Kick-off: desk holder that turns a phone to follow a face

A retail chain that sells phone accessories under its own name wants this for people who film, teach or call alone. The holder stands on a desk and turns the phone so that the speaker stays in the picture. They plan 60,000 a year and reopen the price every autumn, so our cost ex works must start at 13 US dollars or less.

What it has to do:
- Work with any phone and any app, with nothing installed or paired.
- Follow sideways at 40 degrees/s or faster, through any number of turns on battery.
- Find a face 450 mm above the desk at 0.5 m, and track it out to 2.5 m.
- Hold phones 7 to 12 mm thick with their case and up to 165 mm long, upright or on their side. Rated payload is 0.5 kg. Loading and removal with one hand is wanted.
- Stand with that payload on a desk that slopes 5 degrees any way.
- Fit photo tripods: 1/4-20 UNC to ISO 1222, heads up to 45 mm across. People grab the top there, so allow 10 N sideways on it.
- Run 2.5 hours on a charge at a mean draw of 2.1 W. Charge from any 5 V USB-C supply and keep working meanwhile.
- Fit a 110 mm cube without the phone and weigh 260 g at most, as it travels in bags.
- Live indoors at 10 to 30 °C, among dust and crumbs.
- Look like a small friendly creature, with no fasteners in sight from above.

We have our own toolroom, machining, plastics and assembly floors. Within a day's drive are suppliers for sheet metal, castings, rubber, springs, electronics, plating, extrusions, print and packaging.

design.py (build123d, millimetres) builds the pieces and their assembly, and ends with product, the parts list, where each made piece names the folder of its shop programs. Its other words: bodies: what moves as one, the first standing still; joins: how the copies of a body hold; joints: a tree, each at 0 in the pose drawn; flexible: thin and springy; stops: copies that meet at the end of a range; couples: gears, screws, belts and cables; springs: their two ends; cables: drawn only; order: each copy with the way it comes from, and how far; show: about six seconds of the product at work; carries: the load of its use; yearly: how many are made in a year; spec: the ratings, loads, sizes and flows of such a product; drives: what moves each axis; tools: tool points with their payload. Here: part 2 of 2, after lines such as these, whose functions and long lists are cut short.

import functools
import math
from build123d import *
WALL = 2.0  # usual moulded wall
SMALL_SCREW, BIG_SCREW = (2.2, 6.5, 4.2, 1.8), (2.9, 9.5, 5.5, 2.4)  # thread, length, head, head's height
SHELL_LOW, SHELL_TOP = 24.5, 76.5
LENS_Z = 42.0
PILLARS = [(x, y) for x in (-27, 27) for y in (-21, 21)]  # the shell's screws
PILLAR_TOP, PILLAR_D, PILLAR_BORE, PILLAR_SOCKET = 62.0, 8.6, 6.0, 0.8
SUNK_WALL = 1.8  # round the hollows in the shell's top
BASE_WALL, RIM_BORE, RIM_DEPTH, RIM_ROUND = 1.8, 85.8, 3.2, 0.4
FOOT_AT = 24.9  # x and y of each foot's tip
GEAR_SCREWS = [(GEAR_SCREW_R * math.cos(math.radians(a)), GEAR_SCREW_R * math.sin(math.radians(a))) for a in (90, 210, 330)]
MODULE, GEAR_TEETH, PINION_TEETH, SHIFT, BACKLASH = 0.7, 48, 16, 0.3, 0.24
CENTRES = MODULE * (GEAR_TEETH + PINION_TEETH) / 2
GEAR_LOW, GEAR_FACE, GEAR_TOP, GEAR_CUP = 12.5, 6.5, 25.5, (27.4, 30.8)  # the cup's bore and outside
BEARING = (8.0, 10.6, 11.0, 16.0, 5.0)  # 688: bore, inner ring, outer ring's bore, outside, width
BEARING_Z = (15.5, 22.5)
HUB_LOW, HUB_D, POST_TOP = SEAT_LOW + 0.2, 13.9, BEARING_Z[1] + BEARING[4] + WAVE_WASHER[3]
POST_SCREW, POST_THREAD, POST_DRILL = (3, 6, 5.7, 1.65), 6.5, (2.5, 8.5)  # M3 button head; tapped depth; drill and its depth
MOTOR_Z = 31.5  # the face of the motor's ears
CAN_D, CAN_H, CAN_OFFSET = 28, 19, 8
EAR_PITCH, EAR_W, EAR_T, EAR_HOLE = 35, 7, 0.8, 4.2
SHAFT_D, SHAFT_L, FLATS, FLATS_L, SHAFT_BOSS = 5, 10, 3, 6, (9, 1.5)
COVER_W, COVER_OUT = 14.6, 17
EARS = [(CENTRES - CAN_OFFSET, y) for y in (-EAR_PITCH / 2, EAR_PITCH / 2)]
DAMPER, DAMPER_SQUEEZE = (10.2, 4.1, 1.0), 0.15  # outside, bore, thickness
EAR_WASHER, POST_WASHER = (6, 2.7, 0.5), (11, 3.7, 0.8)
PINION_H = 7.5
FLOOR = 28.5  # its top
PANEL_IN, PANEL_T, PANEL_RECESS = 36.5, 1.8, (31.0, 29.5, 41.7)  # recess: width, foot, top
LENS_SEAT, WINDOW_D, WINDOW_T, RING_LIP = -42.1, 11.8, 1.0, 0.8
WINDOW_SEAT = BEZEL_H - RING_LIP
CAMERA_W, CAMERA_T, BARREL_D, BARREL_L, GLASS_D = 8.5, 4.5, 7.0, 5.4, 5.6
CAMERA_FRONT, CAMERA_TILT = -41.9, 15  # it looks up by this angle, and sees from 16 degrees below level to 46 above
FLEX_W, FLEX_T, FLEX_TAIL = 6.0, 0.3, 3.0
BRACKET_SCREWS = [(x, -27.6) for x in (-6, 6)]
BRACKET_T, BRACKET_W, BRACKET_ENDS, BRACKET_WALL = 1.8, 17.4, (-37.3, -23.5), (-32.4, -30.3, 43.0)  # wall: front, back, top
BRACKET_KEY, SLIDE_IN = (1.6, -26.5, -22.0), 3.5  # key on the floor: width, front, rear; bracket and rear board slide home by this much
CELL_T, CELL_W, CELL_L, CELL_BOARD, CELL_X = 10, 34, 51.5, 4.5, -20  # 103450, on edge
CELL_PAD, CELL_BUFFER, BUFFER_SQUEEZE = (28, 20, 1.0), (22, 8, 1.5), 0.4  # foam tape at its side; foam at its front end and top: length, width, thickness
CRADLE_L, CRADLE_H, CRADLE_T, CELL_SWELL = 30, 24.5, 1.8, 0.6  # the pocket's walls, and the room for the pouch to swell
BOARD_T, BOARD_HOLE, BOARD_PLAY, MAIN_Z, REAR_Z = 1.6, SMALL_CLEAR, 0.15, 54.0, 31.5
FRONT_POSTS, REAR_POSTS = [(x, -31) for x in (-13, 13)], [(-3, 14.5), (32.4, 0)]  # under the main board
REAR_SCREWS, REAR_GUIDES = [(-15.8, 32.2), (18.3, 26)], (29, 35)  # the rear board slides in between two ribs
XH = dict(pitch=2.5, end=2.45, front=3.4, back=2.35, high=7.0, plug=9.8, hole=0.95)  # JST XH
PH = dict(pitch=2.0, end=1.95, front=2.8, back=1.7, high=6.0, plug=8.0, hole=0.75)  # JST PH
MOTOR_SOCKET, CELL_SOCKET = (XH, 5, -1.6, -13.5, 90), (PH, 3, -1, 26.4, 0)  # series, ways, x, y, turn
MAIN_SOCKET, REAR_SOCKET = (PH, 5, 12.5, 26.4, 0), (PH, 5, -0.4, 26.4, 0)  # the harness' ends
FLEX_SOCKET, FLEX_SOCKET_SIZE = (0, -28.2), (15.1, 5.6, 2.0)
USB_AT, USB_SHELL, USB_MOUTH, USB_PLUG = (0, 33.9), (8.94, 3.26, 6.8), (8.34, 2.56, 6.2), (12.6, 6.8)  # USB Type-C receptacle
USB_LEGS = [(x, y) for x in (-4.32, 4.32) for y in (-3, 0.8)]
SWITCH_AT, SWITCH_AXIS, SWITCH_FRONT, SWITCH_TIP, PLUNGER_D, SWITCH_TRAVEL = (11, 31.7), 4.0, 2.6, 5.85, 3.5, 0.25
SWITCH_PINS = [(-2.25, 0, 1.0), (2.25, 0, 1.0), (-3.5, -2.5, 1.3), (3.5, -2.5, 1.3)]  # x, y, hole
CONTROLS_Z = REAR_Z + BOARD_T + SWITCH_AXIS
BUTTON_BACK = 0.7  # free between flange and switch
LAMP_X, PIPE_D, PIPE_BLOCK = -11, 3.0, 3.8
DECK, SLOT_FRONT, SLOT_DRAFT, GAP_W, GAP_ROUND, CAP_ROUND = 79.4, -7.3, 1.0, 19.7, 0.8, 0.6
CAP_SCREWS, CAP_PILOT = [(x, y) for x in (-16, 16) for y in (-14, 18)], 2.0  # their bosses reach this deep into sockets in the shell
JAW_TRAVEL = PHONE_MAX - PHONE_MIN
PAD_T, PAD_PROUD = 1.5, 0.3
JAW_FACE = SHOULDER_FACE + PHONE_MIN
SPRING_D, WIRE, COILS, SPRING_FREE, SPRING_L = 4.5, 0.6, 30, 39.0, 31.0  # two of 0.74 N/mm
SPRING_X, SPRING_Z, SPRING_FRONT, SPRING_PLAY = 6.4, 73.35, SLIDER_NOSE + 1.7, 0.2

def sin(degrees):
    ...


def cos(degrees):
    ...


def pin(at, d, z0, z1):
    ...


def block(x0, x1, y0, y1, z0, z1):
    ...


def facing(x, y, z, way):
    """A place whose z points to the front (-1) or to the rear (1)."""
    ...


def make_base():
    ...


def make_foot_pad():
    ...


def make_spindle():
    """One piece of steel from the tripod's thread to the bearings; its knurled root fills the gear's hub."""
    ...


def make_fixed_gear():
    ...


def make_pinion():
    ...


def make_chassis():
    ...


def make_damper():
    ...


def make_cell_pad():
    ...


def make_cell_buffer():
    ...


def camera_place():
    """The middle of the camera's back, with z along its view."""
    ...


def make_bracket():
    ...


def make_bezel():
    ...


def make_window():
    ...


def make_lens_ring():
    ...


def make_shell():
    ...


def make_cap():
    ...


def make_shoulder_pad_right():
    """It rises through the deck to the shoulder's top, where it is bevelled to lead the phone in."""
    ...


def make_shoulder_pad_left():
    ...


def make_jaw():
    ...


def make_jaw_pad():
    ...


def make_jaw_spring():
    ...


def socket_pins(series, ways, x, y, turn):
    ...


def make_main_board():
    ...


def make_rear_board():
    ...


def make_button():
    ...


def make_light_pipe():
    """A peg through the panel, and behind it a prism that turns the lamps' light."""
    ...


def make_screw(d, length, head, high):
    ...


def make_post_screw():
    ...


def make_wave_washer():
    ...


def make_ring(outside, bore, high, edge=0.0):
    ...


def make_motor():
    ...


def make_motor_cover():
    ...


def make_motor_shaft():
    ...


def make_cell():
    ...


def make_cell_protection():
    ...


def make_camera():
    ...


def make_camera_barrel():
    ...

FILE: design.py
def make_camera_glass():
    with BuildPart() as glass:
        with BuildSketch(Plane.XZ):
            with BuildLine():
                Polyline((0, 1.3), (0, 0), (GLASS_D / 2, 0), (GLASS_D / 2, 0.7))
                TangentArc((0, 1.3), (GLASS_D / 2, 0.7), tangent=(1, 0))
            make_face()
        revolve(axis=Axis.Z)
    return glass.part


def plug_body(series, ways, top):
    """A plug's housing with the key that turns it the right way."""
    half = (ways - 1) * series["pitch"] / 2 + series["end"] - 0.7
    return block(-half, half, 0.7 - series["front"], series["back"] - 0.7, 1.5, top) + block(-1, 1, 0, series["back"], 2.5, top)


def make_socket(series, ways):
    half = (ways - 1) * series["pitch"] / 2 + series["end"]
    with BuildPart() as socket:
        add(block(-half, half, -series["front"], series["back"], 0, series["high"]))
        add(plug_body(series, ways, series["plug"]), mode=Mode.SUBTRACT)
        add([pin(at, 0.6, -3.2, 5) for at in socket_pins(series, ways, 0, 0, 0)])
    return socket.part


def make_plug(series, ways):
    with BuildPart() as plug:
        add(plug_body(series, ways, series["plug"]))
        add([pin(at, 0.6, 0, 5) for at in socket_pins(series, ways, 0, 0, 0)], mode=Mode.SUBTRACT)
    return plug.part


def make_flex_socket():
    length, depth, high = FLEX_SOCKET_SIZE
    with BuildPart() as socket:
        add(block(-length / 2, length / 2, 1.2 - depth, 1.2, 0, high))
        add(block(1.2 - length / 2, length / 2 - 1.2, 1.2 - depth, -1, 0.6, 1.1), mode=Mode.SUBTRACT)
    return socket.part


def make_usb_socket():
    width, high, depth = USB_SHELL
    with BuildPart() as socket:
        mouth = Plane(facing(0, depth / 2, high / 2, 1))
        with BuildSketch(mouth):
            SlotOverall(width, high)
        extrude(amount=-depth)
        with BuildSketch(mouth):
            SlotOverall(*USB_MOUTH[:2])
        extrude(amount=-USB_MOUTH[2], mode=Mode.SUBTRACT)
        add(block(-3.35, 3.35, 0.3 - depth / 2, depth / 2 - 1.5, high / 2 - 0.35, high / 2 + 0.35))  # tongue
        add([block(x - 0.14, x + 0.14, y - 0.35, y + 0.35, -1, high / 2) for x, y in USB_LEGS])
    return socket.part


def make_switch():
    with BuildPart() as switch:
        add(block(-3.6, 3.6, -1, SWITCH_FRONT, 0, SWITCH_AXIS + 3.1))
        add([block(side * 3.3, side * 3.6, -3, 0, 0, SWITCH_AXIS) for side in (-1, 1)])
        add([pin((x, y), 0.6, -3.3, 1) for x, y, _ in SWITCH_PINS])
        add(facing(0, SWITCH_FRONT, SWITCH_AXIS, 1) * pin((0, 0), PLUNGER_D + 0.1, -1.5 - SWITCH_TRAVEL, 0), mode=Mode.SUBTRACT)
    return switch.part


def make_switch_plunger():
    with BuildPart() as plunger:
        add(pin((0, 0), PLUNGER_D, SWITCH_FRONT - 1.5, SWITCH_TIP))
    return plunger.part


# Places

MAIN_TOP, REAR_TOP = MAIN_Z + BOARD_T, REAR_Z + BOARD_T
MOTOR = Location(Plane((CENTRES, 0, MOTOR_Z), x_dir=(0, 1, 0), z_dir=(0, 0, -1)))
CELL = Location(Plane((CELL_X, 0, FLOOR + CELL_W / 2), x_dir=(0, 1, 0), z_dir=(1, 0, 0)))
CAMERA_SEAT = camera_place()
HEAD_DOWN = Rot(180, 0, 0)


def on_board(socket, z):
    return Pos(*socket[2:4], z) * Rot(0, 0, socket[4])


if __name__ == "__main__":
    small_screw, big_screw = make_screw(*SMALL_SCREW), make_screw(*BIG_SCREW)
    inner_ring, outer_ring = make_ring(BEARING[1], BEARING[0], BEARING[4]), make_ring(BEARING[3], BEARING[2], BEARING[4], 0.3)
    foot_pad, damper, ear_washer, cell_buffer, jaw_spring = make_foot_pad(), make_damper(), make_ring(*EAR_WASHER), make_cell_buffer(), make_jaw_spring()
    harness_socket, harness_plug = make_socket(*MAIN_SOCKET[:2]), make_plug(*MAIN_SOCKET[:2])
    assembly = Compound(children=[
        Location() * make_base(),  # Base-1
        *[Pos(x * FOOT_AT, y * FOOT_AT) * foot_pad for x in (-1, 1) for y in (-1, 1)],  # Foot pad
        Location() * make_fixed_gear(),  # Fixed gear-1
        Pos(0, 0, HUB_LOW) * make_spindle(),  # Spindle-1
        *[Pos(*at, GEAR_LOW - BASE_WALL) * HEAD_DOWN * small_screw for at in GEAR_SCREWS],  # Base screw
        *[Pos(0, 0, z) * inner_ring for z in BEARING_Z],  # Inner ring
        *[Pos(0, 0, z) * outer_ring for z in BEARING_Z],  # Outer ring
        Pos(0, 0, BEARING_Z[1] + BEARING[4]) * make_wave_washer(),  # Wave washer-1
        Pos(0, 0, POST_TOP) * make_ring(*POST_WASHER),  # Post washer-1
        Pos(0, 0, POST_TOP + POST_WASHER[2]) * make_post_screw(),  # Post screw-1
        Location() * make_chassis(),  # Chassis-1
        MOTOR * make_motor(),  # Stepper motor-1
        MOTOR * make_motor_cover(),  # Motor wire cover-1
        MOTOR * make_motor_shaft(),  # Motor shaft-1
        Pos(CENTRES, 0, MOTOR_Z - SHAFT_L + FLATS_L - PINION_H) * make_pinion(),  # Pinion-1
        *[Pos(*at, MOTOR_Z - DAMPER[2]) * damper for at in EARS],  # Motor damper
        *[Pos(*at, MOTOR_Z + EAR_T) * ear_washer for at in EARS],  # Motor washer
        *[Pos(*at, MOTOR_Z + EAR_T + EAR_WASHER[2]) * small_screw for at in EARS],  # Motor screw
        CELL * make_cell(),  # Cell-1
        CELL * make_cell_protection(),  # Cell protection-1
        CELL * Pos(0, (CRADLE_H - CELL_W) / 2 + 1.5, -CELL_PAD[2]) * make_cell_pad(),  # Cell pad-1
        facing(CELL_X + CELL_T / 2, -CELL_L / 2, FLOOR + CRADLE_H / 2 + 1, -1) * Rot(0, 0, 90) * cell_buffer,  # Cell buffer-1
        Pos(CELL_X + CELL_T / 2, 0, FLOOR + CELL_W) * Rot(0, 0, 90) * cell_buffer,  # Cell buffer-2
        Location() * make_bracket(),  # Bracket-1
        *[Pos(*at, FLOOR + BRACKET_T) * small_screw for at in BRACKET_SCREWS],  # Bracket screw
        CAMERA_SEAT * make_camera(),  # Camera-1
        CAMERA_SEAT * Pos(0, 0, CAMERA_T) * make_camera_barrel(),  # Camera barrel-1
        CAMERA_SEAT * Pos(0, 0, CAMERA_T + BARREL_L - 1.5) * make_camera_glass(),  # Camera glass-1
        facing(0, LENS_SEAT, LENS_Z, -1) * make_bezel(),  # Bezel-1
        facing(0, LENS_SEAT - WINDOW_SEAT + WINDOW_T, LENS_Z, -1) * make_window(),  # Window-1
        facing(0, LENS_SEAT, LENS_Z, -1) * make_lens_ring(),  # Lens ring-1
        Pos(0, 0, MAIN_Z) * make_main_board(),  # Main board-1
        Pos(0, 0, REAR_Z) * make_rear_board(),  # Rear board-1
        *[Pos(*at, MAIN_TOP) * small_screw for at in FRONT_POSTS + REAR_POSTS],  # Main board screw
        *[Pos(*at, REAR_TOP) * small_screw for at in REAR_SCREWS],  # Rear board screw
        on_board(MOTOR_SOCKET, MAIN_TOP) * make_socket(*MOTOR_SOCKET[:2]),  # Motor socket-1
        on_board(MOTOR_SOCKET, MAIN_TOP) * make_plug(*MOTOR_SOCKET[:2]),  # Motor plug-1
        on_board(CELL_SOCKET, MAIN_TOP) * make_socket(*CELL_SOCKET[:2]),  # Cell socket-1
        on_board(CELL_SOCKET, MAIN_TOP) * make_plug(*CELL_SOCKET[:2]),  # Cell plug-1
        *[on_board(*place) * harness_socket for place in ((MAIN_SOCKET, MAIN_TOP), (REAR_SOCKET, REAR_TOP))],  # Harness socket
        *[on_board(*place) * harness_plug for place in ((MAIN_SOCKET, MAIN_TOP), (REAR_SOCKET, REAR_TOP))],  # Harness plug
        Pos(*FLEX_SOCKET, MAIN_TOP) * make_flex_socket(),  # Flex socket-1
        Pos(*USB_AT, REAR_TOP) * make_usb_socket(),  # USB socket-1
        Pos(*SWITCH_AT, REAR_TOP) * make_switch(),  # Power switch-1
        facing(*SWITCH_AT, CONTROLS_Z, 1) * make_switch_plunger(),  # Switch plunger-1
        facing(SWITCH_AT[0], SWITCH_AT[1] + SWITCH_FRONT + BUTTON_BACK, CONTROLS_Z, 1) * make_button(),  # Button-1
        facing(LAMP_X, PANEL_IN - 0.03, CONTROLS_Z, 1) * make_light_pipe(),  # Light pipe-1
        Location() * make_shell(),  # Shell-1
        *[Pos(*at, PILLAR_TOP - WALL) * HEAD_DOWN * big_screw for at in PILLARS],  # Shell screw
        Location() * make_cap(),  # Cap-1
        *[Pos(*at, SHELL_TOP - CAP_PILOT - SUNK_WALL) * HEAD_DOWN * small_screw for at in CAP_SCREWS],  # Cap screw
        Location() * make_shoulder_pad_right(),  # Shoulder pad right-1
        Location() * make_shoulder_pad_left(),  # Shoulder pad left-1
        Location() * make_jaw(),  # Jaw-1
        Location() * make_jaw_pad(),  # Jaw pad-1
        *[facing(x, SPRING_FRONT, SPRING_Z, 1) * jaw_spring for x in (-SPRING_X, SPRING_X)],  # Jaw spring
    ])


# Wiring

UP, DOWN, FRONT, REAR, LEFT, RIGHT = (0, 0, 1), (0, 0, -1), (0, -1, 0), (0, 1, 0), (-1, 0, 0), (1, 0, 0)


def lead(d, colour, *points):
    return {"d": d, "finish": f"{colour} plastic", "through": [["body", list(at), list(way)] for at, way in points]}


def motor_leads():
    x0, gap, top = CENTRES - CAN_OFFSET - COVER_OUT, CELL_X + CELL_T + 2, MAIN_TOP + XH["plug"]
    return [lead(1.0, colour, ((x0, 2 * k - 4, MOTOR_Z + CAN_H - 4), LEFT), ((gap, 2 * k - 5, MAIN_Z - 2), (0, -0.4, 1)), ((gap, y, top), UP), (((gap + x) / 2, y, top + (x - gap) / 2), RIGHT), ((x, y, top), DOWN))
            for k, ((x, y), colour) in enumerate(zip(socket_pins(*MOTOR_SOCKET), ("blue", "pink", "yellow", "orange", "red")))]


def cell_leads():
    x0, top = CELL_X + CELL_T / 2, MAIN_TOP + PH["plug"]
    return [lead(1.2, colour, ((x0, CELL_L / 2, FLOOR + CELL_W / 2 + 3 - 2 * k), REAR), ((x0 + 2 * k, CELL_L / 2 + 5 + k, MAIN_Z), UP), ((x0 + 2 * k + 1, y + 2 + k, top), UP), (((x0 + x) / 2 + k + 0.5, y + 1 + 1.5 * k, top + 5), RIGHT), ((x, y, top), DOWN))
            for k, ((x, y), colour) in enumerate(zip(socket_pins(*CELL_SOCKET), ("red", "black", "white")))]


def harness():
    top, behind = MAIN_TOP + PH["plug"], MAIN_SOCKET[3] + 6.6
    return [lead(1.0, colour, ((*low, REAR_TOP + PH["plug"]), UP), (((low[0] + x) / 2 + 1, behind - 1, MAIN_Z - 2), (0.6, 0.3, 1)), ((x, behind, top), UP), ((x, (behind + y) / 2, top + 3.3), FRONT), ((x, y, top), DOWN))
            for low, (x, y), colour in zip(socket_pins(*REAR_SOCKET), socket_pins(*MAIN_SOCKET), ("red", "black", "white", "yellow", "blue"))]


def camera_flex():
    mouth, z = FLEX_SOCKET[1] + 1.2 - FLEX_SOCKET_SIZE[1], MAIN_TOP + 0.85
    tail = (CAMERA_SEAT * Pos(0, CAMERA_W / 2 + FLEX_TAIL, 0.3 + FLEX_T / 2)).position
    return lead(FLEX_T, "orange", (tail, (0, sin(CAMERA_TILT), cos(CAMERA_TILT))), ((0, mouth - 3.5, MAIN_Z), UP), ((0, mouth, z), REAR))


def made(folder, material, finish, **more):
    return {"folder": folder, "material": material, "finish": finish, **more}


def bought(name, material, finish, grams):
    return {"bought": name, "material": material, "finish": finish, "grams": grams}


def copies(name, count):
    return [f"{name}-{k + 1}" for k in range(count)]


def put(names, way=None, travel=None):
    return {"put": [names] if isinstance(names, str) else names, **({"from": list(way), "travel": travel} if way else {})}


def along(names, *path):
    return {"put": [names] if isinstance(names, str) else names, "path": [list(move) for move in path]}


WHITE, BLACK = "#f4f4f2 plastic", "#38383a plastic"
STEPPER = "small geared stepper 5 V, 1:16, can 28 mm, shaft 5 mm"
LITHIUM = "lithium polymer pouch cell 103450, 3.7 V, 1800 mAh, with protection board and thermistor, three leads"
CAMERA = "camera module 2 MP, 90 degree lens, 2.8 V 0.15 W, with 24-way flex"
SWITCH = "tactile switch 6 x 6, right angle, 1.6 N, 12 V 50 mA"
SMALL, BIG = ({"bought": f"TAPPING {screw[0]}x{screw[1]}"} for screw in (SMALL_SCREW, BIG_SCREW))
RATIO = GEAR_TEETH / PINION_TEETH
MESH_EFFICIENCY, PULL_IN, HOLDING, MOTOR_RPM = 0.95, 0.009, 0.015, 25  # N m and speed at the motor's shaft
SHOULDER_PADS = ["Shoulder pad right-1", "Shoulder pad left-1"]
BASE_BODY = ["Base-1", *copies("Foot pad", 4), "Fixed gear-1", "Spindle-1", *copies("Base screw", 3), *copies("Inner ring", 2), "Wave washer-1", "Post washer-1", "Post screw-1"]
TURNING_BODY = [
    "Chassis-1", *copies("Outer ring", 2), "Stepper motor-1", "Motor wire cover-1", *copies("Motor damper", 2), *copies("Motor washer", 2), *copies("Motor screw", 2),
    "Cell-1", "Cell protection-1", "Cell pad-1", *copies("Cell buffer", 2), "Bracket-1", *copies("Bracket screw", 2), "Camera-1", "Camera barrel-1", "Camera glass-1", "Bezel-1", "Window-1", "Lens ring-1",
    "Main board-1", "Rear board-1", *copies("Main board screw", 4), *copies("Rear board screw", 2), "Motor socket-1", "Motor plug-1", "Cell socket-1", "Cell plug-1",
    *copies("Harness socket", 2), *copies("Harness plug", 2), "Flex socket-1", "USB socket-1", "Power switch-1", "Light pipe-1",
    "Shell-1", *copies("Shell screw", 4), "Cap-1", *copies("Cap screw", 4), *SHOULDER_PADS, *copies("Jaw spring", 2)]

product = {
    "name": "Face-tracking phone holder",
    "yearly": 60000,
    "pieces": {
        "Base": made("base", "ABS", WHITE),
        "Foot pad": made("foot_pad", "rubber EPDM", "grey rubber"),
        "Fixed gear": made("fixed_gear", "acetal (POM)", "white plastic"),
        "Spindle": made("spindle", "free-cutting steel 11SMnPb30", "blackened steel"),
        "Pinion": made("pinion", "PA6", "#e6dfc8 plastic"),
        "Chassis": made("chassis", "ABS", BLACK),
        "Motor damper": made("motor_damper", "rubber EPDM", "black rubber"),
        "Cell pad": made("cell_pad", "foam", "grey foam"),
        "Cell buffer": made("cell_buffer", "foam", "grey foam"),
        "Bracket": made("bracket", "ABS", BLACK),
        "Bezel": made("bezel", "aluminium 6061-T6", "aluminium"),
        "Window": made("window", "acrylic", "clear"),
        "Lens ring": made("lens_ring", "ABS", WHITE),
        "Main board": made("main_board", "FR4", "green"),
        "Rear board": made("rear_board", "FR4", "green"),
        "Button": made("button", "ABS", WHITE),
        "Light pipe": made("light_pipe", "PC", "clear"),
        "Shell": made("shell", "ABS", WHITE),
        "Cap": made("cap", "ABS", BLACK),
        **{f"Shoulder pad {hand}": made(f"shoulder_pad_{hand}", "rubber EPDM", "#e8e8e8 rubber") for hand in ("right", "left")},
        "Jaw": made("jaw", "PC-ABS", BLACK),
        "Jaw pad": made("jaw_pad", "rubber EPDM", "#e8e8e8 rubber"),
        "Jaw spring": made("jaw_spring", "spring steel", "steel"),
        "Inner ring": {"bought": "BEARING 688"},
        "Outer ring": {"bought": "BEARING 688"},
        "Wave washer": {**bought("wave spring washer 8.2 x 10.8 x 0.12, for 8 mm shaft, 20 N", "spring steel", "bright steel", 0.04), "flexible": True},
        "Post washer": bought("large or penny washer ISO7093 M3.5, 11 x 0.8, zinc steel", "mild steel", "zinc steel", 0.53),
        "Motor washer": {"bought": "ISO7089 M2.5"},
        **{f"{name} screw": SMALL for name in ("Base", "Motor", "Bracket", "Main board", "Rear board", "Cap")},
        "Shell screw": BIG,
        "Post screw": {"bought": f"ISO7380 M{POST_SCREW[0]}x{POST_SCREW[1]}"},  # with a locking patch on its thread
        "Stepper motor": bought(STEPPER, "zinc steel", "zinc steel", 34),
        "Motor wire cover": bought(STEPPER, "abs", "blue plastic", 1),
        "Motor shaft": bought(STEPPER, "steel", "steel", 2),
        "Cell": bought(LITHIUM, "foil pouch, lithium polymer", "silver foil", 34),
        "Cell protection": bought(LITHIUM, "circuit board under polyimide tape", "yellow tape", 0.85),
        "Camera": bought(CAMERA, "plastic", "black plastic", 0.7),
        "Camera barrel": bought(CAMERA, "aluminium", "#b4b4b4 paint", 0.3),
        "Camera glass": bought(CAMERA, "glass", "#6e6a6a plastic", 0.1),
        "Motor socket": bought("JST XH board socket, 5 ways, 3 A", "PA6", "white plastic", 0.5),
        "Motor plug": bought("JST XH plug, 5 ways, 3 A, on the motor's leads", "PA6", "white plastic", 0.5),
        "Cell socket": bought("JST PH board socket, 3 ways, 2 A", "PA6", "white plastic", 0.2),
        "Cell plug": bought("JST PH plug, 3 ways, 2 A, on the cell's leads", "PA6", "white plastic", 0.2),
        "Harness socket": bought("JST PH board socket, 5 ways, 2 A", "PA6", "white plastic", 0.3),
        "Harness plug": bought("JST PH plug, 5 ways, 2 A", "PA6", "white plastic", 0.3),
        "Flex socket": bought("flat flex socket, 24 ways, 0.5 mm pitch", "plastic", "#d8cfb4 plastic", 0.3),
        "USB socket": bought("USB-C receptacle, 6 pins, 5 V 3 A", "stainless steel", "stainless steel", 0.6),
        "Power switch": bought(SWITCH, "pa6", "black plastic", 0.5),
        "Switch plunger": bought(SWITCH, "pom", "grey plastic", 0.05),
    },
    "bodies": {"base": BASE_BODY, "body": TURNING_BODY, "pinion": ["Motor shaft-1", "Pinion-1"], "jaw": ["Jaw-1", "Jaw pad-1"], "button": ["Switch plunger-1", "Button-1"]},
    "joins": [
        *[[pad, "Base-1", "glue"] for pad in copies("Foot pad", 4)],
        ["Spindle-1", "Fixed gear-1", "press"],
        ["Inner ring-1", "Spindle-1", "press"],  # the upper one slides, under the wave washer
        *[[ring, "Chassis-1", "press"] for ring in copies("Outer ring", 2)],
        ["Pinion-1", "Motor shaft-1", "press"],
        ["Cell pad-1", "Chassis-1", "glue"], ["Cell pad-1", "Cell-1", "glue"], *[[buffer, "Cell-1", "glue"] for buffer in copies("Cell buffer", 2)],
        ["Cell protection-1", "Cell-1", "glue"],  # comes welded to the cell's tabs and taped down
        ["Camera-1", "Bracket-1", "glue"],
        ["Bezel-1", "Chassis-1", "glue"], ["Lens ring-1", "Chassis-1", "glue"], ["Window-1", "Lens ring-1", "glue"],
        *[[part, "Main board-1", "solder"] for part in ("Motor socket-1", "Cell socket-1", "Harness socket-1", "Flex socket-1")],
        *[[part, "Rear board-1", "solder"] for part in ("Harness socket-2", "USB socket-1", "Power switch-1")],
        *[[f"{name} plug-{k}", f"{name} socket-{k}", "press"] for name, k in (("Motor", 1), ("Cell", 1), ("Harness", 1), ("Harness", 2))],  # held by their friction ramps
        ["Button-1", "Switch plunger-1", "press"], ["Light pipe-1", "Chassis-1", "glue"],
        *[[pad, "Cap-1", "glue"] for pad in SHOULDER_PADS],
        ["Jaw pad-1", "Jaw-1", "glue"],
    ],
    "joints": [
        {"name": "pan", "type": "hinge", "on": "base", "moves": "body", "at": [0, 0, BEARING_Z[1]], "axis": list(UP)},
        {"name": "motor", "type": "hinge", "on": "body", "moves": "pinion", "at": [CENTRES, 0, MOTOR_Z], "axis": list(UP)},
        {"name": "jaw", "type": "slide", "on": "body", "moves": "jaw", "at": [0, JAW_FACE, SPRING_Z], "axis": list(REAR), "range": [0, JAW_TRAVEL]},
        {"name": "button", "type": "slide", "on": "body", "moves": "button", "at": [SWITCH_AT[0], PANEL_IN, CONTROLS_Z], "axis": list(FRONT), "range": [0, SWITCH_TRAVEL]},  # stops and return spring are the switch's own
    ],
    "stops": [
        {"joint": "jaw", "at": 0, "between": ["Jaw-1", "Cap-1"]},
        {"joint": "jaw", "at": JAW_TRAVEL, "between": ["Jaw-1", "Cap-1"]},
    ],
    "couples": [{"follows": "motor", "drive": "pan", "ratio": RATIO, "between": ["Pinion-1", "Fixed gear-1"]}],
    "springs": [{"copy": name, "from": ["body", [x, SPRING_FRONT + SPRING_L, SPRING_Z]], "to": ["jaw", [x, SPRING_FRONT, SPRING_Z]]} for name, x in zip(copies("Jaw spring", 2), (-SPRING_X, SPRING_X))],
    "drives": [{"joint": "pan", "by": ["Stepper motor-1", "Motor shaft-1"], "rated": round(PULL_IN * RATIO * MESH_EFFICIENCY, 3), "peak": round(HOLDING * RATIO * MESH_EFFICIENCY, 3), "speed": 6 * MOTOR_RPM / RATIO, "brake": False}],
    # The jaw stays parallel to the shoulder pads on phones 6 to 14 mm thick, and presses with 12 to 24 N.
    "tools": [{"on": "Cap-1", "at": [0, -2, DECK], "payload_kg": 0.5}],
    "carries": [{"on": ["Cap-1"], "newtons": 5}],
    # VBUS 5 V 1 A: USB socket, harness 1 (return 2), J3; charger U3, which fills the cell at 0.44 A and reads its thermistor on the white lead; diode D4 to VRAW, 0.55 A.
    # VBAT 3.7 V 1.5 A: cell, red and black leads, socket BT1, fuse F1, and Q3 to VRAW. VBUS turns Q3 off, so that the cable alone carries the load and the charge can end.
    # VRAW 3.7 or 4.6 V: latch Q1; behind the latch it is VSYS, 0.7 A at most.
    # VMOTOR 5.8 V 0.5 A: step-up converter U4, J2 pin 5, the motor's red lead; the four 42 ohm windings, two at a time, return on J2 pins 1 to 4 to driver U2, which drops 0.9 V.
    # +3V3 0.6 A: regulator U5, for processor U1. +2V8 and +1V5, 0.1 A each: U6 and U7, for the camera, whose flex ends in J1.
    # Power button: harness 3, to the latch and to U1; held for 3 s, it has U1 let the latch go, and every rail but VBUS, VBAT and VRAW is dead. Lamps: harness 4 (charging) and 5 (tracking).
    "cables": [*motor_leads(), *cell_leads(), *harness(), camera_flex()],
    "order": [
        put("Chassis-1"),
        put(["Outer ring-1", "Inner ring-1"], DOWN, 10),
        {"group": "post", "steps": [put("Fixed gear-1"), put("Spindle-1", UP, 20)]},
        put("@post", DOWN, 20),
        put(["Outer ring-2", "Inner ring-2"], UP, 45),
        put("Wave washer-1", UP, 40),
        put("Post washer-1", UP, 40),
        put("Post screw-1", UP, 45),
        {"group": "rear board", "steps": [put("Rear board-1"), put(["USB socket-1", "Harness socket-2"], UP, 10), put(["Power switch-1", "Switch plunger-1"], UP, 10), put("Button-1", REAR, 8)]},
        along("@rear board", (0, -SLIDE_IN, 0), (0, 0, 40)),
        put(copies("Rear board screw", 2), UP, 40),
        along("Light pipe-1", (0, -2.6, 0), (0, 0, 35)),
        {"group": "camera", "steps": [put("Bracket-1"), put(["Camera-1", "Camera barrel-1", "Camera glass-1"], (0, -cos(CAMERA_TILT), sin(CAMERA_TILT)), 12)]},
        along("@camera", (0, SLIDE_IN, 0), (0, 0, 2.6), (0, 1.5, 0), (0, 0, 40)),
        put(copies("Bracket screw", 2), UP, 42),
        put(copies("Motor damper", 2), UP, 35),
        {"group": "drive", "steps": [put(["Stepper motor-1", "Motor wire cover-1", "Motor shaft-1"]), put("Pinion-1", DOWN, 10)]},
        put("@drive", UP, 45),  # with greased teeth
        put(copies("Motor washer", 2), UP, 35),
        put(copies("Motor screw", 2), UP, 40),
        {"group": "cell", "steps": [put(["Cell-1", "Cell protection-1"]), put("Cell pad-1", LEFT, 5), put("Cell buffer-1", FRONT, 5), put("Cell buffer-2", UP, 5)]},
        along("@cell", (0.4, 0, 0), (0, 0, 40)),
        put("Harness plug-2", UP, 30),
        {"group": "main board", "steps": [put("Main board-1"), put(["Motor socket-1", "Cell socket-1", "Harness socket-1", "Flex socket-1"], UP, 10)]},
        put("@main board", UP, 20),
        put(copies("Main board screw", 4), UP, 20),
        put(["Motor plug-1", "Cell plug-1", "Harness plug-1"], UP, 12),
        {"group": "head", "steps": [
            put("Shell-1"),
            {"group": "jaw", "steps": [put("Jaw-1"), put("Jaw pad-1", FRONT, 8), put(copies("Jaw spring", 2), DOWN, 8)]},  # each spring, squeezed, stays in its channel
            put("@jaw", UP, 10),
            {"group": "cap", "steps": [put("Cap-1"), put(SHOULDER_PADS, (0, sin(SLOT_DRAFT), -cos(SLOT_DRAFT)), 15)]},
            along("@cap", (0, 0, CAP_PILOT + 0.2), (0, -PAD_PROUD, 0), (0, 0, 22)),  # the window's front edge pushes the jaw back onto its springs
            put(copies("Cap screw", 4), DOWN, 60)]},
        put("@head", UP, 50),
        put(copies("Shell screw", 4), DOWN, 60),
        {"group": "base", "steps": [put("Base-1"), put(copies("Foot pad", 4), DOWN, 5)]},
        put("@base", DOWN, 15),
        put(copies("Base screw", 3), DOWN, 20),
        put("Bezel-1", FRONT, 8),
        {"group": "lens cover", "steps": [put("Lens ring-1"), put("Window-1", REAR, 6)]},
        put("@lens cover", FRONT, 8),
    ],
    "show": [
        {"move": {"jaw": JAW_TRAVEL}, "seconds": 0.6},
        {"move": {"jaw": 0}, "seconds": 0.4},
        {"move": {"button": SWITCH_TRAVEL}, "seconds": 0.2},
        {"move": {"button": 0}, "light": True, "seconds": 0.2},
        {"move": {"pan": -40}, "seconds": 1.0},
        {"move": {"pan": 180}, "seconds": 4.5},
    ],
    "spec": {"size": [90, 90, 95.3], "grams": 230, "volts": 3.7, "watts": 2.1, "run_hours": 2.5, "mates": [["Spindle-1", "1/4-20"]]},
}
